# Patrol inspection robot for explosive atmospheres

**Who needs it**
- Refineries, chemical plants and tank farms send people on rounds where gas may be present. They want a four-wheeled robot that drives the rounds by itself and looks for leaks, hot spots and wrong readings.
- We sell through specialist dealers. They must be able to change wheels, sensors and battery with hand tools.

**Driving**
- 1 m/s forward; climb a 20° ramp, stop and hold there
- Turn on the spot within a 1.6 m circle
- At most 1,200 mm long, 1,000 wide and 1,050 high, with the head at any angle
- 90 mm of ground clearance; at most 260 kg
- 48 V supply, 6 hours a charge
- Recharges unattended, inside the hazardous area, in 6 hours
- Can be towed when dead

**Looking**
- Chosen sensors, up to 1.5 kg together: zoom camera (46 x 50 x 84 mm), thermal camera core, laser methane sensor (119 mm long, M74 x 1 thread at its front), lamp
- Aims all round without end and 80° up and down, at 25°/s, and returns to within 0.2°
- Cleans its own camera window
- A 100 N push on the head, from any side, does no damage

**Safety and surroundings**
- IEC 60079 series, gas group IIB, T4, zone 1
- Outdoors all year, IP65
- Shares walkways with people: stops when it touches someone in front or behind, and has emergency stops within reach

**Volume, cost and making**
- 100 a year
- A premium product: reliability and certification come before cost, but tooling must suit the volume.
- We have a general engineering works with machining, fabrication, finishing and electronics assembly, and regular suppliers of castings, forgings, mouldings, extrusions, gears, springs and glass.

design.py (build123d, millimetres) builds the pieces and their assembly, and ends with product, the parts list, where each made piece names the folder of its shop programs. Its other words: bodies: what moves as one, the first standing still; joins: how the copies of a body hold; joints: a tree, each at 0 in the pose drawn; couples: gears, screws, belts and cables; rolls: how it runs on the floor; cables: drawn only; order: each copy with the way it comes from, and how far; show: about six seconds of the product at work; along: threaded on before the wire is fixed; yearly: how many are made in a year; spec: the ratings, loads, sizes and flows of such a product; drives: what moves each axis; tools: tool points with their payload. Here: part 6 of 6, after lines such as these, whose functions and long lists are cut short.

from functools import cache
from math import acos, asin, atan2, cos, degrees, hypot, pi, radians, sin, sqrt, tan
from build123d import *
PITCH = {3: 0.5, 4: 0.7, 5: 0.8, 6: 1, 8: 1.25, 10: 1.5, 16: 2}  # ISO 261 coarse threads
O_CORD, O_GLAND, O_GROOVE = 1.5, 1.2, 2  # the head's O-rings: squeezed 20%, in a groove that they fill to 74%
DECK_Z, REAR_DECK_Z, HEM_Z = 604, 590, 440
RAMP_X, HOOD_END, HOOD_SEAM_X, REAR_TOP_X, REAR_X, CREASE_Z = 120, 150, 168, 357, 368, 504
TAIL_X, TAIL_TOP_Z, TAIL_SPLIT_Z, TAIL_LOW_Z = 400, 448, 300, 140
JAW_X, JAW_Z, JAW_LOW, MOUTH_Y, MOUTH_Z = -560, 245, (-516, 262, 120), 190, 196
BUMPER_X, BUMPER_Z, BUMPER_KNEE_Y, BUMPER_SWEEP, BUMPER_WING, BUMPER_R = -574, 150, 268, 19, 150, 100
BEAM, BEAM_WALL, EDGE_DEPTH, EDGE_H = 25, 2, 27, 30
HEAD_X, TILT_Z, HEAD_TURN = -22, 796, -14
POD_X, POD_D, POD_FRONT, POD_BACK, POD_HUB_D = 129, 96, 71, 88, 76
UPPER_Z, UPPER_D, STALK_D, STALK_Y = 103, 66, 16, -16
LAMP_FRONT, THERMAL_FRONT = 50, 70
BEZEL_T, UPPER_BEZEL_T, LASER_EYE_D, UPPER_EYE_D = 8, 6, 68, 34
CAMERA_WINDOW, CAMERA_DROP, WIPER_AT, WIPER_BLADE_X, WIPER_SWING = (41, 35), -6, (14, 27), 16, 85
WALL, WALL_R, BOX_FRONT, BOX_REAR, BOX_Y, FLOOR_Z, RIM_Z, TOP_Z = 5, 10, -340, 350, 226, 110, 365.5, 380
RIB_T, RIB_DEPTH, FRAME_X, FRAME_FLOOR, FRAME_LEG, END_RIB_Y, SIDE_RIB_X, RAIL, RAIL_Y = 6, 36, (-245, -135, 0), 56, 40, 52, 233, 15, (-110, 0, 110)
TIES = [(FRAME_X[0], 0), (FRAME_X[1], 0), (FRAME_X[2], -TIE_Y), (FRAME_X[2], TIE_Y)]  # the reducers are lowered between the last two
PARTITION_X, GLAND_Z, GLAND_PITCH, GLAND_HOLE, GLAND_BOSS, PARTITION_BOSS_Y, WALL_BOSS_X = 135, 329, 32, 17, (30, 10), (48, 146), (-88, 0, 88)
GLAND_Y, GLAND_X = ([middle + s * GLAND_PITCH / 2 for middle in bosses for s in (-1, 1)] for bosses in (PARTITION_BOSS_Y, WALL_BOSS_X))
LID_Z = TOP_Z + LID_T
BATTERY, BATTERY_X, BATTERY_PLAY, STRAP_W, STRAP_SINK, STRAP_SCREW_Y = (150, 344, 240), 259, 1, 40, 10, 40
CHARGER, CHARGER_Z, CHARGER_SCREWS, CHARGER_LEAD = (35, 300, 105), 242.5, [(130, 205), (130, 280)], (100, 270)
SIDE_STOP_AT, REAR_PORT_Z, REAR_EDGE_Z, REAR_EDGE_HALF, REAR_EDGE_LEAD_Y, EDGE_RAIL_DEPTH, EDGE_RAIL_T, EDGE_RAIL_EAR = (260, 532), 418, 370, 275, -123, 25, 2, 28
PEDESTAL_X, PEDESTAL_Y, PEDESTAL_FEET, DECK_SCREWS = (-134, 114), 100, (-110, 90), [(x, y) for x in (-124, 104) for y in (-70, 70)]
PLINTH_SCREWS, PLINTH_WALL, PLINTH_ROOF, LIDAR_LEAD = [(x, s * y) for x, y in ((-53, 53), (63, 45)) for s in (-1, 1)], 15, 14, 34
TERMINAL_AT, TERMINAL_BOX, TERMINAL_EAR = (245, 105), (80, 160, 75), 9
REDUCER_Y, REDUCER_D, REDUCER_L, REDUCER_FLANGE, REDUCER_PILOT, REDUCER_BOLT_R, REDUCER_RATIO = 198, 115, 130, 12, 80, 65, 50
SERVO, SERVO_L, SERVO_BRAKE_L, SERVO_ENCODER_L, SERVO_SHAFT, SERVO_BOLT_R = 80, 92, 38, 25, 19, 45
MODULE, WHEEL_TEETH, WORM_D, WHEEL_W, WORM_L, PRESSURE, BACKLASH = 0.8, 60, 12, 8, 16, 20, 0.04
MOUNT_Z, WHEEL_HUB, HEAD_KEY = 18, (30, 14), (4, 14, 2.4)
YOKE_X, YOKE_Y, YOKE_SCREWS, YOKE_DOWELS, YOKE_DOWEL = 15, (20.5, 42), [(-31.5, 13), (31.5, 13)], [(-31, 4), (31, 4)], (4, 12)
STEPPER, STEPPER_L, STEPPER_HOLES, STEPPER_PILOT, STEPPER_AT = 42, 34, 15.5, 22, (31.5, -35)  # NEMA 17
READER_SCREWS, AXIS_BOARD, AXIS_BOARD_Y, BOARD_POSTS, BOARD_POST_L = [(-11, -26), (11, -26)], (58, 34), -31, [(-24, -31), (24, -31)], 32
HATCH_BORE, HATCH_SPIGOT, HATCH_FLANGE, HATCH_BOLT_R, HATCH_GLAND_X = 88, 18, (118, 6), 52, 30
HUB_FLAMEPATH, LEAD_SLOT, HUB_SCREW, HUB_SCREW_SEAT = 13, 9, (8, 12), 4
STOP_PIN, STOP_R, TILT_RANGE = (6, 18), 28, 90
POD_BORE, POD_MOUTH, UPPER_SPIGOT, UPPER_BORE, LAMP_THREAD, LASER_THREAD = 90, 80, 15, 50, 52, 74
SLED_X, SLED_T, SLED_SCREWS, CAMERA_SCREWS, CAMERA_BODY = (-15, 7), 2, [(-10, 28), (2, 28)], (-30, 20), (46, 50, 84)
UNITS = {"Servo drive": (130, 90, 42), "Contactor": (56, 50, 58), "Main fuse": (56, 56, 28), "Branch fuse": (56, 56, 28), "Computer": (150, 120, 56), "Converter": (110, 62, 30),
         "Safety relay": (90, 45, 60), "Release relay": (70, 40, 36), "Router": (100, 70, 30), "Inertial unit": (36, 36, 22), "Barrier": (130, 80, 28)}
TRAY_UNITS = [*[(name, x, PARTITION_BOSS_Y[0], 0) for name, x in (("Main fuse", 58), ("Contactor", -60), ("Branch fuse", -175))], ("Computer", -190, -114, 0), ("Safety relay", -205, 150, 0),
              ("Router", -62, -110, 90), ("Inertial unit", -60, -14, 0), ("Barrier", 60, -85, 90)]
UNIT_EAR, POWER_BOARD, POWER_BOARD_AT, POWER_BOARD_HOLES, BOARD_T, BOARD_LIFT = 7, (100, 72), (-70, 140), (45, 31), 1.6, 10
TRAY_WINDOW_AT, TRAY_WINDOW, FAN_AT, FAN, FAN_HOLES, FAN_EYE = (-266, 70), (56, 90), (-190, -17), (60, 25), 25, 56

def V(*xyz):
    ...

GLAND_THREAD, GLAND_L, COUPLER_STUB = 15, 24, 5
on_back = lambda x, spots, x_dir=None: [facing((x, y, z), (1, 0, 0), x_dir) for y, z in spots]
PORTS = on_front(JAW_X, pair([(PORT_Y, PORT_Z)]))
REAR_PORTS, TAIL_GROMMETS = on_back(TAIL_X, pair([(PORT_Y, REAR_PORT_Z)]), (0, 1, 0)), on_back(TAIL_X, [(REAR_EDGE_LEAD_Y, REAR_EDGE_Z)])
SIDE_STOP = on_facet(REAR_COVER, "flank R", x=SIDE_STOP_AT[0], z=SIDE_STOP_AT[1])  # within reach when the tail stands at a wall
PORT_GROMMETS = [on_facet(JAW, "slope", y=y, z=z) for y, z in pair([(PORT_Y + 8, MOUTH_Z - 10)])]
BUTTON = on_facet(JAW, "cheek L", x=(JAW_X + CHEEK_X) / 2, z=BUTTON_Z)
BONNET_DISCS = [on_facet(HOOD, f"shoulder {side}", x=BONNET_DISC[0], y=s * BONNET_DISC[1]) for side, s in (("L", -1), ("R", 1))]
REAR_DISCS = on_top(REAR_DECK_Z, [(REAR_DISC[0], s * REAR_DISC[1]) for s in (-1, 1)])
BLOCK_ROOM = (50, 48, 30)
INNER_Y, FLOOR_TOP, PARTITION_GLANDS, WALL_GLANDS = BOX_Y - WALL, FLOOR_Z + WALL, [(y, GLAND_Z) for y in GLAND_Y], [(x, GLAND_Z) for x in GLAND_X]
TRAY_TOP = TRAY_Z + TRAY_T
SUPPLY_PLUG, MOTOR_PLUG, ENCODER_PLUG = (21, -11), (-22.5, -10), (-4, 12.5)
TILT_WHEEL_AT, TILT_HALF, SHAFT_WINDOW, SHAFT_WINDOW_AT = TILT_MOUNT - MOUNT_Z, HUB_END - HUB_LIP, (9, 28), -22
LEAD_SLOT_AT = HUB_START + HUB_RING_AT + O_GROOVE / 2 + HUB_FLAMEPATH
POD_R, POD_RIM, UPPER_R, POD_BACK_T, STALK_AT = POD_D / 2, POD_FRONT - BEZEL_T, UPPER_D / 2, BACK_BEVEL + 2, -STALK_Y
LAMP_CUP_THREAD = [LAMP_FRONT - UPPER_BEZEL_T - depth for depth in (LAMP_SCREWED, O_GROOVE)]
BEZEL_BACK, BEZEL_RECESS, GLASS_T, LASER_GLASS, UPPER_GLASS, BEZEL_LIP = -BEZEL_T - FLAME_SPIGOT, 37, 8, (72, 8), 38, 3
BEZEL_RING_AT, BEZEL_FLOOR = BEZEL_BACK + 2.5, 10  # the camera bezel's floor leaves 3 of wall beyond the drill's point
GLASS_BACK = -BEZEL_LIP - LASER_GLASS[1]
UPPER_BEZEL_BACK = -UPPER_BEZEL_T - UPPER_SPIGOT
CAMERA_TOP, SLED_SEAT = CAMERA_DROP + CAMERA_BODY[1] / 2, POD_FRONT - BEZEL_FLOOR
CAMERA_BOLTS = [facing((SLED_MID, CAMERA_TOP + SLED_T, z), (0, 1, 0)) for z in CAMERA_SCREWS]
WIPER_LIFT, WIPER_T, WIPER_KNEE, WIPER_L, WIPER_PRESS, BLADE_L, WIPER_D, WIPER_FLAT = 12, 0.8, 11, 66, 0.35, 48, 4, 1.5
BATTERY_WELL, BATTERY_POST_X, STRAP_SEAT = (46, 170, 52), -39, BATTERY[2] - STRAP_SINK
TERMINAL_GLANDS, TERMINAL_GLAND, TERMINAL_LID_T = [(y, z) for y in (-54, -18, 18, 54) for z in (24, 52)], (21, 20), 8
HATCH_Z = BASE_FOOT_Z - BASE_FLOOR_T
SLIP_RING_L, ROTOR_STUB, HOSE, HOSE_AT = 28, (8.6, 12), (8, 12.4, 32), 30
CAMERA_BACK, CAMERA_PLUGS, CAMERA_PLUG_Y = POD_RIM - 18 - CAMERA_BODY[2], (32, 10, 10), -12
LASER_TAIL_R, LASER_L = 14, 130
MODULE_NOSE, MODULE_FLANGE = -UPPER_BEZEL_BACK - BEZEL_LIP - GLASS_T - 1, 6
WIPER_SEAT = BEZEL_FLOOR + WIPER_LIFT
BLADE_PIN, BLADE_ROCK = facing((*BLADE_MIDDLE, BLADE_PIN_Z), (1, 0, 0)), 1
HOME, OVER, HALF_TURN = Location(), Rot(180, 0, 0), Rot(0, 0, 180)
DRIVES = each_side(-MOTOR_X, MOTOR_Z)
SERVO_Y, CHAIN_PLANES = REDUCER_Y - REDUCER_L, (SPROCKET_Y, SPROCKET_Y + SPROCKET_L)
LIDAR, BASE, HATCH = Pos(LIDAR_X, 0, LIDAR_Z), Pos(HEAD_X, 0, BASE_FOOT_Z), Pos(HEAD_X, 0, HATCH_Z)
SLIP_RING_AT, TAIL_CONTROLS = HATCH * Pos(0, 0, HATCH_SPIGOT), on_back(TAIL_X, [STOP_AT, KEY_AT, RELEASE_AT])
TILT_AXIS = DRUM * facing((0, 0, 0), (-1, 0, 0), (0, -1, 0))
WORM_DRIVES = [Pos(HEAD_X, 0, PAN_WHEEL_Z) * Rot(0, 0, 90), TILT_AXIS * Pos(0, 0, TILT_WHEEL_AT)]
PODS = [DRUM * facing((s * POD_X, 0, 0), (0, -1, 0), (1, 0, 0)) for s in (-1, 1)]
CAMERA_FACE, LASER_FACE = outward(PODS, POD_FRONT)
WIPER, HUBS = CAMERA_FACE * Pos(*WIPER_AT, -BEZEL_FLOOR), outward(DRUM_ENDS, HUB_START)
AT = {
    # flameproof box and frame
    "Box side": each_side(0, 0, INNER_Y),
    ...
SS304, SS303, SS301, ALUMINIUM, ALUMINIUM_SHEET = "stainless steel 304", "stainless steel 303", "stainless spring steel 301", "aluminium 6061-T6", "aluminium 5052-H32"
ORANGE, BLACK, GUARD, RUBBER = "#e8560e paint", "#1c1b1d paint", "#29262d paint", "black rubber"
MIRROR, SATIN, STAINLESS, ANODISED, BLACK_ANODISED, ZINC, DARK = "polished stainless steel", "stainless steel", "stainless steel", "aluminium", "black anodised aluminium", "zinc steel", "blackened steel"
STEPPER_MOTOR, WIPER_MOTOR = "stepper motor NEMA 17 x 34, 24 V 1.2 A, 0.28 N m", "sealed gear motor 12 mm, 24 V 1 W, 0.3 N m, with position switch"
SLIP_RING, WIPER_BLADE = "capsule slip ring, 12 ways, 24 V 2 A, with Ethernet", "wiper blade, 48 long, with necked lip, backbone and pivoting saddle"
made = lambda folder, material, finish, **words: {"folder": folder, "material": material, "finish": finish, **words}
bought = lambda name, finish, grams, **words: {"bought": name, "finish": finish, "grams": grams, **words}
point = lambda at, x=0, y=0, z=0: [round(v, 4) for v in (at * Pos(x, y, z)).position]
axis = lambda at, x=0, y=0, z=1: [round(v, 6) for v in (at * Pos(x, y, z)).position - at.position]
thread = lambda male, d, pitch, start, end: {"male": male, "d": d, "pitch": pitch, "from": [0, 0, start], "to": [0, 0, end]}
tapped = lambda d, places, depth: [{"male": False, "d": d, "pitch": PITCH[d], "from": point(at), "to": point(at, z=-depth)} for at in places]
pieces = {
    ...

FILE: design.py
    "Earth screw": {"bought": "ISO7380 M4x6", "finish": STAINLESS},
    "Pod hub": made("pod_hub", SS304, MIRROR),
    "Hub stop pin": {"bought": "ISO2338 6x18", "finish": STAINLESS},
    "Hub O-ring": {"bought": "ORING 20x1.5", "finish": RUBBER},
    "Hub set screw": bought("cone-point set screw ISO 4027 M8 x 12", STAINLESS, 3, threads=[thread(True, 8, PITCH[8], 0, 3 - HUB_SCREW[1])]),
    "Stalk": made("stalk", SS304, MIRROR),
    "Lamp cup": made("lamp_cup", SS304, MIRROR, threads=[thread(False, LAMP_THREAD, 1, *LAMP_CUP_THREAD)]),
    "Thermal cup": made("thermal_cup", SS304, MIRROR),
    "Camera bezel": made("camera_bezel", SS304, SATIN),
    "Laser bezel": made("laser_bezel", SS304, SATIN, threads=[thread(False, LASER_THREAD, 1, BEZEL_BACK, GLASS_BACK - 2)]),
    "Lamp bezel": made("lamp_bezel", SS304, SATIN, threads=[thread(True, LAMP_THREAD, 1, UPPER_BEZEL_BACK, -UPPER_BEZEL_T - O_GROOVE)]),
    "Thermal bezel": made("thermal_bezel", SS304, SATIN),
    "Pod O-ring": {"bought": "ORING 77x1.5", "finish": RUBBER},
    "Cup O-ring": {"bought": "ORING 50x1.5", "finish": RUBBER},
    "Bezel screw": {"bought": "ISO10642 M3x14", "finish": STAINLESS},
    "Thermal bezel screw": {"bought": "ISO10642 M3x12", "finish": DARK},
    "Module screw": {"bought": "ISO4762 M3x10", "finish": STAINLESS},
    "Plug screw": {"bought": "ISO10642 M3x6", "finish": STAINLESS},
    "Camera window": bought("stepped toughened glass 51 x 45 x 8", "#181c20 glass", 36, material="glass"),
    "Laser window": bought("coated glass window 72 x 8", "gold", 82, material="glass"),
    "Lamp window": bought("toughened glass 38 x 8", "clear", 23, material="glass"),
    "Thermal window": bought("germanium window 38 x 8", "#16161a glass", 48, material="glass"),
    "Camera sled": made("camera_sled", SS304, STAINLESS),
    "Zoom camera": bought("33x zoom block camera, 4 megapixels, 24 V 6 W, Ethernet, with a second video input for a thermal core", BLACK, 300, threads=tapped(3, [at * Pos(0, 0, -SLED_T) for at in CAMERA_BOLTS], 6)),
    "Camera screw": {"bought": "ISO7380 M3x6", "finish": STAINLESS},
    "Sled screw": {"bought": "ISO7380 M3x6", "finish": STAINLESS},
    "Methane laser": bought("remote laser methane sensor 24 V 5 W, RS-485", BLACK, 450, threads=[thread(True, LASER_THREAD, 1, BEZEL_BACK, GLASS_BACK)]),
    "Lamp": bought("LED lamp module 24 V 7 W, seven lenses", "#d8d4a0 paint", 55, material=ALUMINIUM),
    "Thermal core": bought("thermal camera core 640 x 512, 24 V 2 W", BLACK, 90),
    "Wiper motor": bought(WIPER_MOTOR, "steel", 18, threads=[thread(True, 8, 0.75, 0, BEZEL_FLOOR + 1)]),
    "Wiper shaft": bought(WIPER_MOTOR, STAINLESS, 4, threads=[thread(True, 3, 0.5, WIPER_SEAT + WIPER_T, WIPER_SEAT + 6)]),
    "Wiper arm": made("wiper_arm", SS301, MIRROR, flexible=True),
    "Wiper blade": bought(WIPER_BLADE, RUBBER, 0.9, material="rubber EPDM"),
    "Wiper backbone": bought(WIPER_BLADE, STAINLESS, 2.3, material=SS304),
    "Wiper saddle": bought(WIPER_BLADE, STAINLESS, 0.7, material=SS304),
    "Wiper nut": {"bought": "ISO10511 M3", "finish": STAINLESS},
}


def copies(*names, part=0, of=1):
    """All copies of those pieces, or one equal share of each: a side, an axle, a worm drive."""
    return [f"{name}-{k + 1}" for name in names for n in [len(AT[name]) // of] for k in range(part * n, (part + 1) * n)]


def place_of(copy):
    name, _, number = copy.rpartition("-")
    return AT[name][int(number) - 1]


def joined(kind, *pairs):
    """Pairs of pieces whose copies come in the same order; the more numerous are shared out evenly."""
    return [[a[k * len(a) // n], b[k * len(b) // n], kind] for first, second in pairs for a, b in [(copies(first), copies(second))] for n in [max(len(a), len(b))] for k in range(n)]


# ================================================================ bodies, joints and drives
SIDE_NAMES, WHEEL_NAMES, HEAD_AXES = ("left", "right"), ("left front wheel", "left rear wheel", "right rear wheel", "right front wheel"), ("pan", "tilt")
ON_WHEEL = ("Axle", "Wheel bearing inner ring", "Bearing sleeve", "Axle key", "Axle sprocket", "Sprocket spacer", "End plate", "End screw", "Hub key", "Hub", "Hub nut", "Rim", "Tyre", "Wheel washer", "Wheel bolt", "Hub cap")
DRIVE_FIXED = ("Yoke foot", "Motor leg", "Short leg", "Yoke screw", "Yoke dowel", "Worm bearing outer ring", "Tail bearing outer ring", "Thrust bearing race", "Stepper case", "Stepper screw", "Belt",
               "Read head", "Read head screw", "Axis board post", "Axis board", "Axis board screw")
DRIVE_TURNING = ("Worm wheel", "Clutch hub", "Pressure plate", "Disc spring", "Clutch nut", "Thrust ring", "Wheel key", "Encoder ring")
IN_PODS = ("Camera pod", "Laser pod", "Pod back", "Earth boss", "Earth screw", "Pod hub", "Hub stop pin", "Hub set screw", "Stalk", "Lamp cup", "Thermal cup",
           "Camera bezel", "Laser bezel", "Lamp bezel", "Thermal bezel", "Bezel screw", "Thermal bezel screw", "Module screw", "Plug screw",
           "Camera window", "Laser window", "Lamp window", "Thermal window", "Camera sled", "Zoom camera", "Camera screw", "Sled screw", "Methane laser", "Lamp", "Thermal core", "Wiper motor", "Hub O-ring", "Pod O-ring", "Cup O-ring")
bodies = {
    "chassis": ["Box tub-1"],
    **{name: copies(*ON_WHEEL, part=k, of=4) for k, name in enumerate(WHEEL_NAMES)},
    **{f"{name} drive shaft": copies("Reducer output", "Drive key", "Drive sprocket", "Sprocket set screw", "Drive bearing inner ring", part=k, of=2) for k, name in enumerate(SIDE_NAMES)},
    **{f"{name} rotor": copies("Servo rotor", "Reducer input", "Clamp screw", part=k, of=2) for k, name in enumerate(SIDE_NAMES)},
    "drum": copies("Pan spindle", "Neck", "Drum", "Drum flange", "Drum cap", "Cap O-ring", "Cap stop pin", "Drum screw", "Tilt seal", "Slip ring rotor", "Coupling hose") + copies(*DRIVE_TURNING, "Head bearing inner ring", of=2)
    + copies(*DRIVE_FIXED, "Head bearing outer ring", part=1, of=2) + ["Circlip-1"],
    "pods": copies("Tilt shaft", *IN_PODS) + copies(*DRIVE_TURNING, "Head bearing inner ring", part=1, of=2) + ["Circlip-2", "Circlip-3"],
    **{f"{name} worm": copies("Worm", "Worm bearing inner ring", "Tail bearing inner ring", "Thrust bearing washer", "Worm nut", "Worm pulley", part=k, of=2) + [f"Pulley set screw-{2 * k + 1}"] for k, name in enumerate(HEAD_AXES)},
    **{f"{name} rotor": copies("Stepper rotor", "Motor pulley", part=k, of=2) + [f"Pulley set screw-{2 * k + 2}"] for k, name in enumerate(HEAD_AXES)},
    "wiper": copies("Wiper shaft", "Wiper arm", "Wiper saddle", "Wiper nut"),
    "blade": copies("Wiper backbone", "Wiper blade")}

FORWARD = [0, -1, 0]  # about this axis, a positive turn of a wheel rolls the robot nose first
hinge = lambda name, on, moves, at, way=None, **words: {"name": name, "type": "hinge", "on": on, "moves": moves, "at": point(at), "axis": way or axis(at), **words}

joints = [
    *[hinge(name, "chassis", name, at, FORWARD) for name, at in zip(WHEEL_NAMES, AT["Rim"])],
    *[hinge(f"{name} drive", "chassis", f"{name} drive shaft", at, FORWARD) for name, at in zip(SIDE_NAMES, AT["Reducer output"])],
    *[hinge(f"{name} rotor", "chassis", f"{name} rotor", at, FORWARD) for name, at in zip(SIDE_NAMES, AT["Servo rotor"])],
    hinge("pan", "chassis", "drum", WORM_DRIVES[0]),
    hinge("tilt", "drum", "pods", TILT_AXIS, range=[-TILT_RANGE, TILT_RANGE]),
    *[hinge(f"{name} {part}", on, f"{name} {part}", AT[piece][k]) for k, (name, on) in enumerate(zip(HEAD_AXES, ("chassis", "drum"))) for part, piece in (("worm", "Worm"), ("rotor", "Stepper rotor"))],
    hinge("wiper", "pods", "wiper", WIPER, range=[-WIPER_SWING, 0]),
    hinge("blade", "wiper", "blade", AT["Wiper saddle"][0] * BLADE_PIN, range=[-BLADE_ROCK, BLADE_ROCK], slack=True)]
couples = [
    *[{"follows": name, "drive": f"{SIDE_NAMES[k // 2]} drive", "between": [f"Axle sprocket-{k + 1}", f"Drive sprocket-{k + 1}"], "belt": f"{('Short', 'Long')[k % 2]} chain-{k // 2 + 1}"} for k, name in enumerate(WHEEL_NAMES)],
    *[{"follows": f"{name} rotor", "drive": f"{name} drive", "ratio": REDUCER_RATIO, "between": [f"Reducer input-{k}", f"Reducer output-{k}"], "unit": True} for k, name in enumerate(SIDE_NAMES, 1)],
    *[{"follows": f"{name} worm", "drive": name, "ratio": WHEEL_TEETH, "between": [f"Worm-{k}", f"Worm wheel-{k}"]} for k, name in enumerate(HEAD_AXES, 1)],
    *[{"follows": f"{name} rotor", "drive": f"{name} worm", "between": [f"Motor pulley-{k}", f"Worm pulley-{k}"], "belt": f"Belt-{k}"} for k, name in enumerate(HEAD_AXES, 1)]]
drives = [
    *[{"joint": f"{name} drive", "by": [f"Servo stator-{k}", f"Servo rotor-{k}"], "rated": 107, "peak": 230, "speed": 360, "brake": True} for k, name in enumerate(SIDE_NAMES, 1)],
    *[{"joint": name, "by": [f"Stepper case-{k}", f"Stepper rotor-{k}"], "rated": 4.2, "peak": 5.8, "speed": speed} for k, (name, speed) in enumerate(zip(HEAD_AXES, (30, 40)), 1)],
    {"joint": "wiper", "by": ["Wiper motor-1", "Wiper shaft-1"], "rated": 0.15, "peak": 0.3, "speed": 90}]

each_to = lambda kind, name, *others: [[copy, other, kind] for copy in copies(name) for other in copies(*others)]
BOSSES_ON = {"Partition-1": copies("Gland boss")[:2], "Box side-1": copies("Gland boss")[2:5], "Box side-2": copies("Gland boss")[5:]}
# Every screw and set screw that has no lock nut or locking washer is put in with medium threadlocker, and so are the head's large threads.
joins = [
    # MIG on the box, tight all round, and on the bumper; TIG on the shell's seams, ground flush, and on the head; the slot backings are spot-welded
    *joined("weld", ("Box side", "Box tub"), ("Partition", "Box tub"), ("Partition", "Box side"), ("Box top", "Box tub"), ("Box top", "Box side"), ("Box top", "Partition"), ("Drive flange", "Box side"), ("Spacer", "Box side"),
            ("Tie head", "Lid tie"), ("End rib", "Box tub"), ("Battery rail", "Box tub"), ("Battery rail", "Partition"), ("Partition rib", "Partition"), ("Partition rib", "Battery rail"), ("Side rib", "Box side"), ("Side rib", "Box tub"),
            ("Box tub", "Floor stud"), ("Horn left", "Box tub"), ("Horn right", "Box tub"), ("Tail stay left", "Box tub"), ("Tail stay right", "Box tub"), ("Tow eye", "Box tub"),
            ("Bumper arm", "Bumper beam"), ("Hood side left", "Hood"), ("Hood side right", "Hood"),
            ("Nose corner left", "Nose top"), ("Nose corner right", "Nose top"), ("Nose face", "Nose top"), ("Slot backing", "Nose face"), ("Nose corner left", "Nose face"), ("Nose corner right", "Nose face"), ("Jaw cheek left", "Jaw"), ("Jaw cheek right", "Jaw"),
            ("Pan spindle", "Neck"), ("Neck", "Drum"), ("Drum flange", "Drum"), ("Motor leg", "Yoke foot"), ("Short leg", "Yoke foot"), ("Earth boss", "Camera pod")),
    *each_to("weld", "Box frame", "Box tub", "Box side", "Box top"), *each_to("weld", "Box top", "End rib", "Partition rib", "Side rib"),
    *[[f"Lug-{k + 1}", f"Box side-{k % 2 + 1}", "weld"] for k in range(len(AT["Lug"]))],
    *[[tie, f"Box frame-{FRAME_X.index(x) + 1}", "weld"] for tie, (x, _) in zip(copies("Lid tie"), TIES)],
    *[[boss, wall, "weld"] for wall, bosses in BOSSES_ON.items() for boss in bosses],
    *[[bush, hood, "press"] for bush, hood in zip(copies("Sensor bush"), copies("Sensor hood", part=1, of=2))],
    *[[f"Hood tab-{k}", f"Hood side {name}-1", "weld"] for k, name in enumerate(SIDE_NAMES, 1)],
    *[[piece, tube, "weld"] for k, tube in enumerate(("Camera pod-1", "Laser pod-1"), 1) for piece in (f"Pod back-{k}", f"Pod hub-{k}", f"Stalk-{k}")],
    ["Lamp cup-1", "Stalk-1", "weld"], ["Thermal cup-1", "Stalk-2", "weld"],
    *joined("press", ("Flamepath bush", "Drive flange"), ("Drive seal", "Drive flange"), ("Drive bearing outer ring", "Bearing housing"), ("Drive bearing inner ring", "Reducer output"),
            ("Wheel bearing outer ring", "Cartridge"), ("Wheel bearing inner ring", "Axle"), ("Axle seal", "Cartridge"), ("Hub cap", "Rim"),
            ("Bonnet clinch nut", "Nose top"), ("Tail clinch nut", "Tail"), ("Tab clinch nut", "Hood tab"), ("Tray clinch nut", "Electronics tray"), ("Pedestal clinch nut", "Pedestal leg"),
            ("Deck stud", "Deck plate"), ("Pan seal", "Base top"), ("Tilt seal", "Drum cap"), ("Tube plug", "Bumper beam"), ("Cap stop pin", "Drum cap"), ("Hub stop pin", "Pod hub"),
            ("Worm bearing outer ring", "Motor leg"), ("Worm bearing inner ring", "Worm"), ("Tail bearing outer ring", "Short leg"), ("Tail bearing inner ring", "Worm"), ("Coupling hose", "Slip ring rotor"), ("Coupling hose", "Pan spindle")),
    *[[nut, f"{holder} {name}-1", "press"] for nuts, holder in (("Horn clinch nut", "Horn"), ("Stay clinch nut", "Tail stay")) for k, name in enumerate(SIDE_NAMES) for nut in copies(nuts, part=k, of=2)],
    *[[dowel, seat, "press"] for k, seat in enumerate(("Base top-1", "Drum cap-1")) for dowel in copies("Yoke dowel", part=k, of=2)],
    *[[f"Head bearing {ring} ring-{k}", seat, "press"] for ring, seats in (("outer", ("Base top-1", "Base top-1", "Drum cap-1", "Drum cap-2")), ("inner", ("Pan spindle-1",) * 2 + ("Tilt shaft-1",) * 2)) for k, seat in enumerate(seats, 1)],
    *joined("clamp", ("Reducer input", "Servo rotor")),
    *joined("snap", ("Grommet", "Jaw"), ("Tail grommet", "Tail"), ("Deck grommet", "Deck plate"), ("Tyre", "Rim")), ["Circlip-1", "Pan spindle-1", "snap"], ["Circlip-2", "Tilt shaft-1", "snap"], ["Circlip-3", "Tilt shaft-1", "snap"],
    *joined("glue", ("Corner patch", "Nose top"), ("Slope plate", "Hood"), ("Rear antenna", "Rear cover"), ("Ultrasonic sensor", "Sensor hood"), ("Safety edge", "Bumper beam"), ("Rear safety edge", "Edge rail"),
            ("Loudspeaker", "Audio housing"), ("Encoder ring", "Clutch hub"), ("Camera window", "Camera bezel"), ("Laser window", "Laser bezel"), ("Lamp window", "Lamp bezel"), ("Thermal window", "Thermal bezel"),
            ("Wiper saddle", "Wiper arm")),
    *[[f"Bonnet antenna-{k}", f"Hood side {name}-1", "glue"] for k, name in enumerate(SIDE_NAMES, 1)]]

# ================================================================ order of assembly
UP, DOWN, AHEAD, ASTERN = [0, 0, 1], [0, 0, -1], [-1, 0, 0], [1, 0, 0]
OUT = ([0, -1, 0], [0, 1, 0])
IN_Z = (0, 0, -1)
named = lambda what: what if isinstance(what, list) else [what] if what[0] == "@" or what[-1].isdigit() else copies(what)
first = lambda what: {"put": named(what)}
put = lambda what, way, travel=60, **words: {"put": named(what), "from": way, "travel": travel, **words}
led = lambda what, *moves: {"put": named(what), "path": [list(move) for move in moves]}


def fit(what, travel=40, own=(0, 0, 1)):
    """Each copy comes along an axis of its own; those that come the same way share a step."""
    ways = {}
    for copy in named(what):
        ways.setdefault(tuple(v + 0.0 for v in axis(place_of(copy), *own)), []).append(copy)
    return [put(together, list(way), travel) for way, together in ways.items()]


def group(name, *steps):
    return {"group": name, "steps": [s for step in steps for s in (step if isinstance(step, list) else [step])]}


def bearing(kind, k, way, travel=40):
    return put([f"{kind} bearing outer ring-{k}", f"{kind} bearing inner ring-{k}"], way, travel)


def axle_unit(k):
    out, inward, own = OUT[k // 2], OUT[1 - k // 2], lambda name: copies(name, part=k, of=4)
    return group(f"axle {k + 1}", first(own("Cartridge")), bearing("Wheel", 2 * k + 2, out), put(own("Bearing sleeve"), inward), bearing("Wheel", 2 * k + 1, inward), put(own("Axle"), out, 150), put(own("Axle seal"), out))


def side_frame(k):
    out, inward, own = OUT[k], OUT[1 - k], lambda name: copies(name, part=k, of=2)
    stack = [f"Sprocket spacer-{2 * k + 1}", f"Axle sprocket-{2 * k + 2}"], [f"Axle sprocket-{2 * k + 1}", f"Sprocket spacer-{2 * k + 2}"]
    return group(f"{SIDE_NAMES[k]} frame", first(f"Side plate {SIDE_NAMES[k]}"), group(f"{SIDE_NAMES[k]} housing", first(own("Bearing housing")), bearing("Drive", k + 1, inward)), put(f"@{SIDE_NAMES[k]} housing", inward), fit(own("Housing screw")),
                 put(own("Chain cover"), inward), fit(own("Chain cover screw")), *[put(f"@axle {2 * k + n}", out, 110) for n in (1, 2)], fit(own("Cartridge washer")), fit(own("Cartridge screw")), fit(own("Axle key"), 20, (1, 0, 0)),
                 *[put(layer, inward, 80) for layer in stack], put(own("End plate"), inward), fit(own("End screw")), fit(own("Hub key"), 20, (1, 0, 0)), put(own("Hub"), out), put(own("Hub nut"), out))


def geared_motor(k, *way_in):
    """The reducer is lowered into the box, pushed through its bush and screwed to the wall; then its motor follows."""
    own, inward = lambda *names: copies(*names, part=k, of=2), 1 - 2 * k
    return [led(own("Reducer housing", "Reducer output", "Reducer input"), (0, 133 * inward, 0), *way_in, (0, 0, 260)), led(own("Reducer screw"), (0, 150 * inward, 0), *way_in, (0, 0, 260)),
            led(own("Servo stator", "Servo rotor", "Servo brake", "Servo encoder"), (0, 40 * inward, 0), (0, 0, 260)), led(own("Servo screw"), (0, 170 * inward, 0), (0, 0, 260)), *fit(own("Clamp screw"), 70)]


def worm_unit(k):
    own, along = lambda *names: copies(*names, part=k, of=2), axis(WORM_DRIVES[k], 1, 0, 0)
    back, thrust = [-v for v in along], lambda n: [f"Thrust bearing {part}-{2 * k + n}" for part in ("race", "washer")]
    return group(f"{HEAD_AXES[k]} worm unit", first(own("Yoke foot")), put(own("Motor leg", "Short leg"), axis(WORM_DRIVES[k], z=-1)), bearing("Tail", k + 1, back),
                 group(f"{HEAD_AXES[k]} worm", first(own("Worm")), put(thrust(1), back)), put(f"@{HEAD_AXES[k]} worm", along, 70), bearing("Worm", k + 1, along), put(thrust(2), back), fit(own("Worm nut")),
                 put(own("Stepper case", "Stepper rotor"), back), fit(own("Stepper screw")), put(own("Worm pulley", "Motor pulley"), along), fit(own("Pulley set screw"), 15), {"put": own("Belt"), "in_place": "wound"})


def clutch(k):
    """Built and set on the bench. It goes on its shaft with the code ring first, since the tongue closes the keyway's other end."""
    own, below = lambda name: copies(name, part=k, of=2), axis(WORM_DRIVES[k], z=-1)
    return group(f"{HEAD_AXES[k]} clutch", first(own("Clutch hub")), *[put(own(name), below, 30) for name in ("Worm wheel", "Pressure plate", "Disc spring", "Clutch nut")], fit(own("Encoder ring")))


def worm_drive(k):
    """What goes on a drive's mounting face once the worm wheel is there. Worm and read head pass the wheel a little aside."""
    own, below = lambda name: copies(name, part=k, of=2), axis(WORM_DRIVES[k], z=-1)
    past_wheel = lambda aside: (axis(WORM_DRIVES[k], 0, aside, 0), axis(WORM_DRIVES[k], z=-160))
    return [led(f"@{HEAD_AXES[k]} worm unit", *past_wheel(5)), put(own("Yoke dowel"), below), *fit(own("Yoke screw")), led(own("Read head"), *past_wheel(-8)), *fit(own("Read head screw")), *fit(own("Axis board post")),
            put(own("Axis board"), below, 130), *fit(own("Axis board screw"))]


def sensor_ports(k):
    return [step for name in ("Sensor hood", "Sensor hood nut", "Ultrasonic sensor") for step in fit(copies(name, part=k, of=2))]


def pod_shell(k, tube, cup):
    at, inward = PODS[k], axis(HUBS[k], z=-1)
    return [first(tube), put(f"Pod back-{k + 1}", axis(at, z=-1)), put(f"Pod hub-{k + 1}", inward), put(f"Stalk-{k + 1}", UP), put(cup, UP), put(copies("Hub stop pin", part=k, of=2), inward), put(f"Hub O-ring-{k + 1}", inward)]


LOOK, BEHIND, TO_CAMERA, TO_LASER = axis(PODS[0]), axis(PODS[0], z=-1), axis(TILT_AXIS), axis(TILT_AXIS, z=-1)
order = group(
    "robot",
    # the box: welded, machined, coated
    first("Box tub"), group("partition", first("Partition"), fit(BOSSES_ON["Partition-1"])), put("@partition", UP, 260), put("Battery rail", UP, 260), put("Partition rib", UP, 260), put("Box frame", UP, 260),
    put("Floor stud", UP, 260), put("Lid tie", UP, 200), put("Tie head", UP),
    *[[group(f"{name} wall", first(f"Box side-{k + 1}"), put(f"Drive flange-{k + 1}", OUT[1 - k]), put(copies("Spacer", part=k, of=2), OUT[k]), put([*copies("Lug")[k::2], f"Side rib-{k + 1}"], OUT[1 - k]),
             fit(BOSSES_ON[f"Box side-{k + 1}"])), put(f"@{name} wall", OUT[k], 100)] for k, name in enumerate(SIDE_NAMES)],
    put("Box top", UP), fit("End rib", 60, (1, 0, 0)), put(copies("Horn left", "Horn right"), AHEAD), put(copies("Tail stay left", "Tail stay right"), ASTERN), put("Tow eye", ASTERN), fit("Horn clinch nut", 10), fit("Stay clinch nut", 10),
    fit("Flamepath bush", 45), fit("Drive seal"),
    # drives
    put(copies("Servo drive", "Converter", "Release relay"), UP, 280), fit("Floor nut"), geared_motor(1, (0, 0, 5), (-14, 0, 0)), geared_motor(0, (0, 0, 5), (8, 0, 0)),
    led("Partition gland", (-50, 0, 0), (0, 0, 100)), fit(copies("Wall gland", "Antenna coupler")),
    fit("Drive key", 20, (1, 0, 0)), fit(copies("Drive sprocket")[::2], 90), fit(copies("Drive sprocket")[1::2], 90), fit("Sprocket set screw", 15),
    *[axle_unit(k) for k in range(4)], *[[side_frame(k), put(f"@{name} frame", OUT[k], 110)] for k, name in enumerate(SIDE_NAMES)], fit("Spacer screw"), fit("Chain cam"), fit("Cam screw"),
    {"put": copies("Short chain", "Long chain"), "in_place": "threaded"},
    *[[group(f"{name} guard", first(f"Chain guard-{k + 1}"), put(copies("Wear strip", part=k, of=2), UP), fit(copies("Wear strip screw", part=k, of=2))), put(f"@{name} guard", DOWN, 200)] for k, name in enumerate(SIDE_NAMES)],
    fit("Chain guard screw", 20), put("Earthing strap", DOWN), fit("Earthing strap washer"), fit("Earthing strap screw"),
    # electrics and lids: every lead in the box is plugged, and sealed in its gland, before the lids go on; none passes through a lid
    group("electronics", first("Electronics tray"), fit("Tray clinch nut", 10), put([f"{name}-1" for name, *_ in TRAY_UNITS], UP), fit("Unit screw"), put("Fan", UP), fit("Fan screw"), fit("Power board post"), put("Power board", UP), fit("Power board screw")),
    put("@electronics", UP, 100), fit("Tray screw"), put("Battery", UP, 280), put("Battery strap", UP), fit("Strap screw"),
    put(copies("Main lid seal", "Battery lid seal", "Tie O-ring"), UP), put(copies("Main lid", "Battery lid"), UP), fit(copies("Lid washer", "Tie washer")), fit(copies("Main lid screw", "Battery lid screw", "Tie screw")),
    put("Pedestal leg", UP), fit("Pedestal clinch nut", 10), put("Terminal box", UP),
    group("lidar", first("Lidar plinth"), put("Lidar", UP), fit("Lidar screw", 90), put("Lidar post", UP), fit("Post screw", 90), put("Lidar cap", UP), fit("Lidar cap screw"), put("Lidar stand", DOWN), fit("Plinth screw")),
    put("@lidar", UP), fit("Foot screw", 20),
    # shell
    group("apron", first("Apron"), fit("Rating plate"), fit("Rivet", 15)), put("@apron", AHEAD), fit("Apron screw"),
    group("jaw", first("Jaw"), put("Jaw cheek left", OUT[0]), put("Jaw cheek right", OUT[1]), sensor_ports(0), fit("Grommet"), fit("Start button"), fit("Start button nut")),
    put("@jaw", AHEAD, 150), fit("Jaw screw"),
    group("nose", first("Nose top"), put("Nose face", DOWN, 160), put("Slot backing", ASTERN), put("Nose corner left", [-0.5, -0.5, 0.7]), put("Nose corner right", [-0.5, 0.5, 0.7]), fit("Bonnet clinch nut", 15), fit("Nose camera"), fit("Nose camera nut"), fit("Corner patch")),
    put("@nose", [-0.9, 0, 0.45], 150), fit("Nose screw"),
    group("bumper", first("Bumper beam"), put("Bumper arm", ASTERN), put("Safety edge", AHEAD), fit("Tube plug", 20)), put("@bumper", AHEAD, 220), fit("Bumper bolt"), fit("Bumper nut"),
    group("tail", first("Tail"), fit("Tail clinch nut"), fit(["Stop button-1", *copies("Key switch", "Release socket")]), fit(["Stop button nut-1", *copies("Key switch nut", "Release socket nut")]),
          sensor_ports(1), put("Sensor bush", AHEAD), fit("Tail grommet")), put("@tail", ASTERN, 80),
    group("rear bumper", first("Edge rail"), put("Rear safety edge", ASTERN)), put("@rear bumper", ASTERN),
    group("valance", first("Valance"), put("Charging receiver", ASTERN), fit("Receiver screw")), put("@valance", ASTERN), fit("Tail screw"),
    *[[put(f"Sill-{k + 1}", OUT[k], 100), put([f"Mudguard A-{k + 1}", f"Mudguard B-{k + 1}"], OUT[k], 100), put(f"Waist {name}", OUT[k], 120)] for k, name in enumerate(SIDE_NAMES)], fit("Guard screw"), fit("Waist screw"),
    group("hood", first("Hood"), put("Hood side left", OUT[0]), put("Hood side right", OUT[1]), fit("Hood tab", 30, IN_Z), fit("Tab clinch nut", 15), fit("Slope plate"), fit("Slope plate screw"), fit("Slope plate nut"), fit("Bonnet antenna")),
    put("@hood", UP, 230), fit("Bonnet screw"),
    # the head, built aside; hatch, idle cap and bezels go in straight and last, each over leads that are plugged by then
    *[worm_unit(k) for k in range(2)],
    *[clutch(k) for k in range(2)],
    group("tilt shaft", first("Tilt shaft"), fit("Wheel key-2", 20, (1, 0, 0)), put("@tilt clutch", TO_LASER, 150), put("Circlip-2", TO_LASER, 130), put("Circlip-3", TO_LASER, 70), put("Thrust ring-2", TO_CAMERA, 70)),
    group("driven cap", first("Drum cap-1"), put("Cap O-ring-1", TO_LASER), put("Cap stop pin-1", TO_CAMERA), bearing("Head", 3, TO_LASER), put("@tilt shaft", TO_LASER, 70), put("Tilt seal-1", TO_CAMERA), worm_drive(1)),
    group("idle cap", first("Drum cap-2"), put("Cap O-ring-2", TO_CAMERA), put("Cap stop pin-2", TO_LASER), bearing("Head", 4, TO_CAMERA), put("Tilt seal-2", TO_LASER)),
    group("drum", first("Neck"), put("Pan spindle", UP, 100), put("Drum", UP), fit("Drum flange"), put("@driven cap", TO_CAMERA, 170), fit(copies("Drum screw", of=2))),
    group("camera", first("Camera bezel"), put("Pod O-ring-1", BEHIND), put("Camera window", BEHIND), put(copies("Wiper motor", "Wiper shaft"), BEHIND),
          group("sled", first("Camera sled"), put("Zoom camera", DOWN), fit("Camera screw")), put("@sled", BEHIND), fit("Sled screw"),
          group("wiper", first("Wiper arm"), put(copies("Wiper saddle", "Wiper backbone", "Wiper blade"), BEHIND)), put("@wiper", LOOK), fit("Wiper nut")),
    group("laser", first("Laser bezel"), put("Pod O-ring-2", BEHIND), put("Laser window", BEHIND), put("Methane laser", BEHIND)),
    group("lamp", first("Lamp bezel"), put("Cup O-ring-1", BEHIND), put("Lamp window", BEHIND), put("Lamp", BEHIND), fit(copies("Module screw", of=2))),
    group("thermal", first("Thermal bezel"), put("Cup O-ring-2", BEHIND), put("Thermal window", BEHIND), put("Thermal core", BEHIND), fit(copies("Module screw", part=1, of=2))),
    group("camera pod", pod_shell(0, "Camera pod", "Lamp cup"), fit("Earth boss", 20), fit("Earth screw", 20)),
    group("laser pod", pod_shell(1, "Laser pod", "Thermal cup")),
    group("audio", first("Audio housing"), put("Loudspeaker", DOWN)),
    group("floor", first("Base floor"), put("Base O-ring-1", UP)),
    group("foot", first("Deck plate"), put("Deck stud", UP), fit("Deck grommet"), put("@audio", UP), fit("Audio screw"), put("Deck spacer", DOWN), put("@floor", DOWN), fit("Deck nut")),
    group("hatch", first("Base hatch"), put("Hatch O-ring", UP), fit("Head gland"), put(copies("Slip ring stator", "Slip ring rotor"), UP), fit("Slip ring screw"), put("Coupling hose", UP)),
    group("head", first("Base top"), put("Base O-ring-2", DOWN), bearing("Head", 1, DOWN), bearing("Head", 2, UP), put("Pan seal", UP), put("@drum", UP, 100), put("Thrust ring-1", DOWN), fit("Wheel key-1", 20, (1, 0, 0)), put("@pan clutch", DOWN),
          put("Circlip-1", DOWN), worm_drive(0), put("Base tube", DOWN, 110), put("@foot", DOWN, 100), put("@hatch", DOWN, 100), fit("Hatch screw"), put("@idle cap", TO_LASER, 80), fit(copies("Drum screw", part=1, of=2)),
          put("@camera pod", TO_CAMERA), put("@laser pod", TO_LASER), fit("Hub set screw", 70),
          put("@lamp", LOOK), put("@thermal", LOOK), put("@camera", LOOK, 130), put("@laser", LOOK, 140), fit(copies("Bezel screw", "Thermal bezel screw", "Plug screw"))),
    put("@head", UP, 80), fit("Deck screw", 20),
    # the leads of head, loudspeaker, hood, tail and rear cover are made off in the terminal boxes, which stand open to the sky until the rear cover goes on
    group("rear cover", first("Rear cover"), fit("Rear antenna"), fit("Beacon"), fit("Beacon nut"), fit("Stop button-2"), fit("Stop button nut-2")),
    put("@rear cover", [0.7, 0, 0.7], 100), fit("Cover screw"), fit("Cover rear screw"),
    # wheels
    *[[group(name, first(f"Rim-{k + 1}"), put(f"Tyre-{k + 1}", OUT[k // 2], 90)), put(f"@{name}", OUT[k // 2], 100)] for k, name in enumerate(WHEEL_NAMES)], fit("Wheel washer"), fit("Wheel bolt"), fit("Hub cap"))["steps"]


# ================================================================ wiring
# 48 V, 80 A, from the battery (50 Ah, with its protection): partition glands, 16 mm2, main fuse, two-pole contactor, branch fuse, then 32 A and 6 mm2 to each servo drive (20 A, 45 A peak).
#   Each drive feeds its motor (4 x 4 mm2), releases its 24 V brake (0.5 A) through the release relay's resting contact, and reads its encoder; the computer commands it over CAN.
#   The minus bar is earthed to the box, and the box to the floor by its strap and the conductive tyres.
#   The charging receiver (10 A) reaches the battery's fused charge input, which is dead off the dock, through the right terminal box, a wall gland and the fourth partition gland.
# Key: the battery's management feeds its key loop (48 V, 5 mA) from the cells, also while it sleeps. The loop is plain wire: third partition gland, wall gland, right terminal box, flameproof key switch.
# 24 V, 12 A, from the converter (10 A fuse at 48 V): the power board fuses it for the computer with the fan and the inertial unit (2 A), the router (0.5 A), the safety relay with brakes and head motors (3 A),
#   the right terminal box (1.5 A) and the barrier (0.7 A), and switches the status lamp on the computer's command.
# Heat: drives and converter are bolted to the box's floor; the fan drives the air past the tray's units, down to the motors and back along walls and lid.
# Left terminal box, intrinsically safe, all through the barrier and two wall glands (blue): nose camera, four ultrasonic sensors, loudspeaker, status lamp, start button, both stop buttons and both safety edges.
# Right terminal box, increased safety, through six wall glands: lidar, head, charging receiver, key switch and release socket; a loom from the router brings Ethernet and RS-485.
# Radio: coaxial cable runs from the router to four isolating couplers in the left wall, and from each, now intrinsically safe, straight to its antenna.
# Stop chain: either stop button makes the safety relay take the torque and the brake supply from both drives, drop the contactor and cut the head's motor rail; the start button resets it.
#   Each safety edge has an input of its own, which leaves the contactor closed: it stops both drives and bars, by their safe-direction inputs, only the way toward that edge.
#   The relay tells the computer, which backs off; the bar lifts once the edge is free. Ahead, the lidar slows the robot to 0.2 m/s near anything.
#   Astern, where the lidar is blind, the drives' safely limited speed is 0.1 m/s, and the rear ultrasonic sensors stop it.
# Towing: 24 V on the release socket pulls in the release relay, which takes both brakes off the drives and puts them on the socket, with a common minus; its third contact makes the safety relay stop everything.
# Head, 24 V 1.5 A for electronics and 24 V 2 A for motors, with Ethernet and RS-485: gland, slip ring's stator, pan board; slip ring's rotor, hollow spindle, tilt board; service loops, hollow tilt shaft, pods.
#   Each axis board drives its stepper (1.2 A) and reads its code ring at 5 V. The zoom camera has the Ethernet, switches lamp and wiper, and feeds and encodes the thermal core; the methane sensor is on RS-485.
#   An axis board's three leads end in unlike plugs: supply JST PHR-5, stepper JST PHR-4, read head JST ZHR-5
# Looms are drawn as single cables, without their ties and without the spare length that lets a cover or the head be lifted
RED, GREY, BLUE, POWER = "red rubber", "grey rubber", "blue rubber", "orange rubber"


def lead(d, finish, *way, body="chassis", at=HOME):
    """A cable along corner points, each rounded to four diameters where there is room. A body's name among them carries the points after it."""
    spots = []
    for item in way:
        if isinstance(item, str):
            body = item
        else:
            spots.append((body, V(*point(at, *item))))
    legs = [b - a for (_, a), (_, b) in zip(spots, spots[1:])]
    needs = [0, *(4 * d * tan(radians(a.get_angle(b)) / 2) for a, b in zip(legs, legs[1:])), 0]
    room = [min(1, (leg.length - 0.5) / max(a + b, 0.1)) for leg, a, b in zip(legs, needs, needs[1:])]
    stations = [(*spots[0], legs[0])]
    for k, (on, corner) in enumerate(spots[1:-1]):
        cut = needs[k + 1] * min(room[k:k + 2])
        stations += [(on, corner - legs[k].normalized() * cut, legs[k]), (on, corner + legs[k + 1].normalized() * cut, legs[k + 1])]
    stations.append((*spots[-1], legs[-1]))
    return {"d": d, "finish": finish, "through": [[on, [round(v, 2) for v in p], [round(v, 4) for v in heading.normalized()]] for on, p, heading in stations]}


def plug(name, end, y, rise, k=0):
    """A plug on top of a unit's front (-1) or rear (1) strip, and the corner above it."""
    at, (length, _, height) = AT[name][k], UNITS[name]
    return [point(at, end * (length / 2 - 10), y, height + z) for z in (0, rise)]


def side_plug(name, end, y, run):
    """The same on the strip's outer side."""
    at, (length, _, height) = AT[name][0], UNITS[name]
    return [point(at, end * (length / 2 - 3 + x), y, height - 4) for x in (0, run)]


def outlet(x, y, rise):
    return [point(AT["Power board"][0], x, y, z) for z in (BOARD_T, rise)]


def gland(side, end, k, run):
    """Entry k of a terminal box's front or rear, counted outward; the even ones are the lower."""
    y, z = TERMINAL_GLANDS[k]
    return [(TERMINAL_AT[0] + end * (TERMINAL_BOX[0] / 2 + TERMINAL_GLAND[1] + x), side * (TERMINAL_AT[1] + y), LID_Z + z) for x in (0, run)]


def through_wall(side, k, run, z, out=22):
    """From so far inside a side wall, out through its entry k and up to that height."""
    riser = side * (BOX_Y + GLAND_BOSS[1] + GLAND_L + out)
    return [(GLAND_X[k], side * (INNER_Y - run), GLAND_Z), (GLAND_X[k], riser, GLAND_Z), (GLAND_X[k], riser, z)]


def trunk(side, k, run, entry, out=22):
    """Through a side wall, over the main lid beside the pedestal, and into the front of a terminal box."""
    end, (x, y, z) = gland(side, -1, entry, 20)
    lane = side * max(abs(y), PEDESTAL_Y + 10)
    return [*through_wall(side, k, run, z, out), (GLAND_X[k], lane, z), *([(x - 35, lane, z), (x, y, z)] if lane != y else []), end]


tail_of = lambda at, length, run: [point(at, z=-length), point(at, z=-length - run)]
socket = lambda k, y, up, half, run: [point(Pos(*point(DRIVES[k], 0, up, y)), -half - x) for x in (0, run)]
battery_post = lambda k: (BATTERY_X + BATTERY_POST_X, GLAND_Y[k], GLAND_Z)
POWER_SOCKET, BRAKE_SOCKET, ENCODER_SOCKET = (SERVO_Y + 20 - SERVO_L, 47, 12), (SERVO_Y - SERVO_L - SERVO_BRAKE_L / 2, 45, 8), (SERVO_Y - SERVO_L - SERVO_BRAKE_L - SERVO_ENCODER_L / 2, 39, 8)
OUTLET_X, OUTLET_Y = (-30, -10, 10, 30), 29
board_plug = lambda spot, rise: [(spot[0], AXIS_BOARD_Y - spot[1], MOUNT_Z - BOARD_POST_L - z) for z in (rise, BOARD_T)]
POLES, COAX = ((RED, -GLAND_PITCH / 2), (RUBBER, GLAND_PITCH / 2)), 3
aerial = lambda k, z: through_wall(-1, k, -WALL - GLAND_BOSS[1] - GLAND_L, z, 13)
ROTOR_LEADS, POD_LEAD_AT, CAMERA_PLUG_END = HATCH_Z + HATCH_SPIGOT + SLIP_RING_L + ROTOR_STUB[1] - TILT_Z, LEAD_SLOT_AT + 7, CAMERA_BACK - CAMERA_PLUGS[2]
# Behind each sensor lies enough lead to plug it in front of the pod's mouth.
CAMERA_LOOP = [*[(-74, y, z) for y, z in ((-1.6, POD_LEAD_AT), (-26, POD_X - 25), (-26, POD_X + 25), (25, POD_X + 25), (25, POD_X - 8), (CAMERA_PLUG_Y, POD_X - 8))], (CAMERA_PLUG_END, CAMERA_PLUG_Y, POD_X - 8)]
THERMAL_LOOP = [*[(-64, y, z) for y, z in ((2, POD_LEAD_AT), (26, POD_X - 25), (26, POD_X + 28), (CAMERA_PLUG_Y, POD_X + 28), (CAMERA_PLUG_Y, POD_X + 8))], (CAMERA_PLUG_END, CAMERA_PLUG_Y, POD_X + 8)]
LASER_LOOP = [(-78, -1.6, -POD_LEAD_AT), (-78, -1.6, -POD_X), (POD_FRONT - LASER_L, -1.6, -POD_X)]

cables = [
    # 48 V
    *[lead(7.5, finish, battery_post(k), side_plug("Main fuse", 1, y, 0)[0]) for k, (finish, y) in enumerate(POLES)],
    *[lead(7.5, finish, *side_plug(start, -1, y, 12), *side_plug(end, 1, y, 12)[::-1]) for start, end in (("Main fuse", "Contactor"), ("Contactor", "Branch fuse")) for finish, y in POLES],
    lead(9, POWER, *side_plug("Branch fuse", -1, 12, 50), (-250, 60, 240), *plug("Servo drive", -1, 32, 44)[::-1]),
    lead(9, POWER, *side_plug("Branch fuse", -1, -12, 50), (-250, 36, 274), (-222, 10, 250), *plug("Servo drive", -1, -32, 50, 1)[::-1]),
    lead(6, POWER, *plug("Main fuse", -1, -20, 23), (0, 12, 356), (-90, 12, 350), (-120, 23, 350), (-225, 23, 350), (-282, 70, 350), (-282, 70, 260), *plug("Converter", -1, -4, 60)[::-1]),
    lead(7.5, POWER, battery_post(3), *trunk(1, 4, INNER_Y - GLAND_Y[3], 6, 30)),
    lead(5, GREY, battery_post(2), *trunk(1, 3, INNER_Y - GLAND_Y[2], 5)),
    lead(5, "green rubber", *plug("Main fuse", 1, 20, 29), *[point(AT["Tray screw"][3], z=z) for z in (57, 6)]),
    # motors, brakes and encoders
    lead(9, POWER, *plug("Servo drive", -1, -32, 60), (-140, 26, 275), *socket(0, *POWER_SOCKET, 18)[::-1]),
    lead(5, BLUE, *plug("Servo drive", 1, -22, 40), *socket(0, *ENCODER_SOCKET, 80)[::-1]),
    lead(9, POWER, *plug("Servo drive", -1, 32, 125, 1), (-20, -30, 282), *socket(1, *POWER_SOCKET, 30)[::-1]),
    lead(5, BLUE, *plug("Servo drive", 1, 22, 80, 1), (-166, -59, 286), (10, -59, 276), *socket(1, *ENCODER_SOCKET, 20)[::-1]),
    lead(4, GREY, *plug("Servo drive", 1, 34, 30), (-250, 160, 187), (-312, 160, 187), (-312, -40, 187), *plug("Release relay", 1, 11, 36)[::-1]),
    lead(4, GREY, *plug("Servo drive", 1, -34, 30, 1), *plug("Release relay", -1, -11, 36)[::-1]),
    lead(4, GREY, *plug("Release relay", 1, -11, 139), (-160, 43, 290), *socket(0, *BRAKE_SOCKET, 30)[::-1]),
    lead(4, GREY, *plug("Release relay", -1, 0, 125), (-190, -49, 276), (-20, -48, 276), *socket(1, *BRAKE_SOCKET, 30)[::-1]),
    lead(5, GREY, *plug("Release relay", -1, 11, 110), (-302, 40, 261), (-288, 86, 261), (-288, 86, 340), (-270, 184, 340), (-150, 184, 340), *trunk(1, 0, 37, 2)),
    # 24 V and signals in the box
    lead(6, RED, *plug("Converter", 1, -18, 55), (-250, 104, 260), (-250, 104, 371), (-140, 112, 371), *outlet(OUTLET_X[3], OUTLET_Y, 56)[::-1]),
    lead(5, RED, *outlet(OUTLET_X[0], -OUTLET_Y, 22), (-100, 0, 338), *side_plug("Computer", 1, 50, 20)[::-1]),
    lead(4, RED, *outlet(OUTLET_X[1], -OUTLET_Y, 51), (-66, 48, 368), *plug("Router", 1, 22, 33)[::-1]),
    lead(4, RED, *outlet(OUTLET_X[2], -OUTLET_Y, 58), *plug("Barrier", 1, 28, 42)[::-1]),
    lead(4, RED, *outlet(OUTLET_X[0], OUTLET_Y, 44), *side_plug("Safety relay", 1, 0, 30)[::-1]),
    lead(5, RED, *outlet(OUTLET_X[1], OUTLET_Y, 30), (-50, 150, 345), (GLAND_X[2], 156, 340), *trunk(1, 2, 25, 4)),
    lead(3, GREY, *outlet(OUTLET_X[3] + 2, -OUTLET_Y, 58), (-20, 68, 375), *plug("Barrier", 1, 14, 42)[::-1]),
    lead(3, GREY, *outlet(OUTLET_X[3] - 2, -OUTLET_Y, 51), (-26, -60, 368), (-30, -114, 362), *side_plug("Computer", 1, 0, 30)[::-1]),
    lead(5, BLUE, *side_plug("Computer", 1, 20, 20), *plug("Router", 1, 8, 22)[::-1]),
    lead(4, GREY, *plug("Computer", 1, 50, 15), *plug("Inertial unit", -1, 0, 49)[::-1]),
    lead(2.5, GREY, *plug("Computer", -1, 50, 9), *[(*FAN_AT, TRAY_TOP + FAN[1] + z) for z in (38, 0)]),
    lead(5, GREY, *side_plug("Computer", -1, 40, 26), (-288, 40, 357), (-288, 40, 240), (-262, -60, 215), (-216, -70, 190), *plug("Servo drive", -1, -14, 28, 1)[::-1]),

    lead(5, GREY, *plug("Servo drive", -1, 0, 40), *plug("Servo drive", -1, 0, 40, 1)[::-1]),
    lead(5, BLUE, *plug("Router", 1, -24, 18), (10, -56, 352), *plug("Barrier", 1, -2, 19)[::-1]),
    lead(5, GREY, *plug("Router", 1, -8, 25), (-10, -46, 360), (92, -46, 360), (92, 160, 358), *trunk(1, 5, 16, 7)),
    *[lead(6, BLUE, *side_plug("Barrier", -1, y, 20), *trunk(-1, k, 20, k + 2, 24)) for k, y in ((4, -8), (5, -28))],
    *[lead(COAX, RUBBER, *side_plug("Router", -1, y, run), *[(x, wall - INNER_Y, GLAND_Z) for wall in (18, COUPLER_STUB)]) for x, y, run in zip(GLAND_X, (24, 8, -8, -24), (20, 20, 20, 10))],
    # stop chain
    lead(5, GREY, *side_plug("Barrier", 1, 22, 35), (-109, 12, 329), (-109, 88, 329), (-132, 104, 345), *side_plug("Safety relay", 1, -13, 24)[::-1]),
    lead(3, GREY, *plug("Safety relay", 1, -12, 12), (-130, 70, 377), *plug("Contactor", -1, 0, 14)[::-1]),
    lead(3, GREY, *plug("Safety relay", -1, -12, 12), *plug("Computer", 1, 30, 16)[::-1]),
    lead(4, GREY, *side_plug("Safety relay", 1, 13, 20), (-110, 186, 355), (GLAND_X[1], 182, 345), *trunk(1, 1, 12, 3)),
    lead(5, GREY, *side_plug("Safety relay", -1, -13, 20), (-264, 96, 361), (-264, 96, 235), *plug("Servo drive", 1, 18, 50)[::-1]),
    lead(5, GREY, *side_plug("Safety relay", -1, 0, 27), (-272, 40, 364), (-272, 40, 275), (-256, -40, 250), *plug("Servo drive", 1, -18, 50, 1)[::-1]),
    lead(4, GREY, *side_plug("Safety relay", -1, 13, 36), (-283, 104, 361), (-274, 106, 335), (-274, 106, 225), (-296, 40, 225), *plug("Release relay", 1, 0, 70)[::-1]),
    # under the shell
    lead(5, BLUE, *tail_of(AT["Nose camera"][0], 30, 50), *gland(-1, -1, 0, 590)[::-1]),
    *[lead(4.5, BLUE, point(port, 0, -14, 17), point(port, 0, -50, 17), point(grommet, z=40), point(grommet, z=-70), (-450, s * 230, 420), *gland(-1, -1, k, 600)[::-1])
      for s, k, port, grommet in zip((-1, 1), (2, 3), PORTS, PORT_GROMMETS)],
    lead(4, BLUE, *tail_of(BUTTON, 28, 30), (-440, -255, 418), *gland(-1, -1, 4, 545)[::-1]),
    lead(4, RUBBER, *[(x, 12 - MOUTH_Y, z) for x, z in ((BUMPER_X - 22, BUMPER_Z + EDGE_H / 2), (BUMPER_X - 22, 182), (-425, 182), (-425, 440))], *gland(-1, -1, 5, 520)[::-1]),
    lead(6, GREY, *tail_of(LIDAR * Pos(LIDAR_LEAD, 0, 0), PLINTH_ROOF, 130), (-190, 0, 422), *gland(1, -1, 0, 320)[::-1]),
    lead(7.5, POWER, *tail_of(on_back(TAIL_X, [CHARGER_LEAD])[0], 8, 28), (364, 100, 316), (384, 100, 352), (384, 104, 420), *gland(1, 1, 4, 20)[::-1]),
    *[lead(COAX, BLUE, *aerial(k, z), (-180, -200, z), *way, *tail_of(BONNET_DISCS[k], 12, 20)[::-1]) for k, z, way in ((0, 460, []), (1, 470, [(-180, 150, 470)]))],
    *[lead(COAX, BLUE, *aerial(k + 2, 470), (GLAND_X[k + 2] + 30, y, z), (HOOD_END, y, z), *tail_of(REAR_DISCS[1 - k], 12, REAR_DECK_Z - 12 - z)[::-1]) for k, y, z in ((0, -190, 520), (1, -230, 500))],
    lead(4, BLUE, *tail_of(AT["Beacon"][0], 14, 90), (325, -159, 486), *gland(-1, 1, 7, 20)[::-1]),
    *[lead(5, finish, *tail_of(at, 34, 14), *gland(side, 1, k, 14)[::-1]) for at, (finish, side, k) in zip(TAIL_CONTROLS, ((BLUE, -1, 0), (GREY, 1, 2), (GREY, 1, 6)))],
    lead(5, BLUE, *tail_of(SIDE_STOP, 34, 30), (328, 100, 480), *gland(-1, 1, 1, 23)[::-1]),
    lead(4.5, BLUE, *tail_of(REAR_PORTS[0], -8, 45), *gland(-1, 1, 6, 20)[::-1]),
    lead(4.5, BLUE, *tail_of(REAR_PORTS[1], -8, 60), (348, 180, 446), *gland(-1, 1, 3, 43)[::-1]),
    lead(4, BLUE, *tail_of(TAIL_GROMMETS[0], -EDGE_RAIL_DEPTH, 45), *gland(-1, 1, 4, 75)[::-1]),
    lead(4, BLUE, *tail_of(AT["Loudspeaker"][0], BLOCK_ROOM[2] - 8, 150), *gland(-1, -1, 1, 40)[::-1]),
    # head
    lead(6, RUBBER, *gland(1, -1, 1, 60), *[point(SLIP_RING_AT, x, 0, z) for x, z in ((HATCH_GLAND_X, -150), (HATCH_GLAND_X, 22), (10, 22))]),
    lead(3, GREY, (7.4, -6.7, -44), *board_plug(SUPPLY_PLUG, 30), at=WORM_DRIVES[0]),
    *[lead(3, RED, (YOKE_X - STEPPER_L, 25, -36), (-34, 25, -36), (-34, 0, -36), *board_plug(MOTOR_PLUG, 22), body=on, at=at) for on, at in zip(("chassis", "drum"), WORM_DRIVES)],
    *[lead(2, GREY, (-4, -30.5, 13), (-4, AXIS_BOARD_Y - ENCODER_PLUG[1], 13), (-4, AXIS_BOARD_Y - ENCODER_PLUG[1], MOUNT_Z - BOARD_POST_L), body=on, at=at) for on, at in zip(("chassis", "drum"), WORM_DRIVES)],
    lead(3, GREY, (0, ROTOR_LEADS, 2 - TILT_WHEEL_AT), (0, -38, 2 - TILT_WHEEL_AT), *board_plug(SUPPLY_PLUG, 17), body="drum", at=WORM_DRIVES[1]),
    *[lead(3.5, RUBBER, (s * 1.8, ROTOR_LEADS, -1), (s * 1.8, -38, -1), (s * 34, -22, -12), (s * 34, -22, -38), (s * 12, -44, -38), "pods", (0, -32, SHAFT_WINDOW_AT + s * 5), (0, -1.6, SHAFT_WINDOW_AT + s * 5),
           (0, -1.6, s * POD_LEAD_AT), *loop, body="drum", at=TILT_AXIS) for s, loop in ((1, CAMERA_LOOP), (-1, LASER_LOOP))],
    lead(2, GREY, (0, 0, CAMERA_BACK), (0, 0, -54), (0, 34, -54), (0, 34, STALK_AT), (0, UPPER_Z, STALK_AT), (0, UPPER_Z, LAMP_FRONT + UPPER_BEZEL_BACK - MODULE_FLANGE), body="pods", at=PODS[0]),
    lead(2.5, GREY, (THERMAL_FRONT + UPPER_BEZEL_BACK - 24, UPPER_Z, -POD_X), (STALK_AT, UPPER_Z, -POD_X), (STALK_AT, 35, -POD_X), (0, 22, 20 - POD_X), (0, 2, 20 - POD_X), (0, 2, POD_LEAD_AT), *THERMAL_LOOP, body="pods", at=TILT_AXIS),
    lead(2, GREY, (*WIPER_AT, SLED_SEAT - 26), (*WIPER_AT, -52), (WIPER_AT[0], 5, -52), (WIPER_AT[0], 5, CAMERA_BACK), body="pods", at=PODS[0])]
product = {
    "name": "Explosion-proof wheeled inspection robot",
    "yearly": 100,
    "pieces": pieces,
    "bodies": bodies,
    "joins": joins,
    "joints": joints,
    "couples": couples,
    "drives": drives,
    "tools": [{"on": "Camera bezel-1", "at": point(CAMERA_FACE), "payload_kg": 1.5}],
    "rolls": {"along": AHEAD, "wheels": [[name, f"Tyre-{k}"] for k, name in enumerate(WHEEL_NAMES, 1)], "driven_by": WHEEL_NAMES[0]},
    "cables": cables,
    "order": order,
    "show": [{"move": {"left drive": 200, "right drive": 200}, "seconds": 1.8}, {"move": {"pan": -74}, "seconds": 1}, {"move": {"tilt": -60}, "seconds": 0.8}, {"move": {"pan": 110, "tilt": 35}, "seconds": 1.4},
             {"move": {"wiper": -WIPER_SWING}, "seconds": 0.5}, {"move": {"wiper": 0, "pan": 0, "tilt": 0}, "seconds": 1}],
    "spec": {"grams": 200000, "size": [1090, 880, 932], "volts": 48, "ip": 65, "run_hours": 6}}
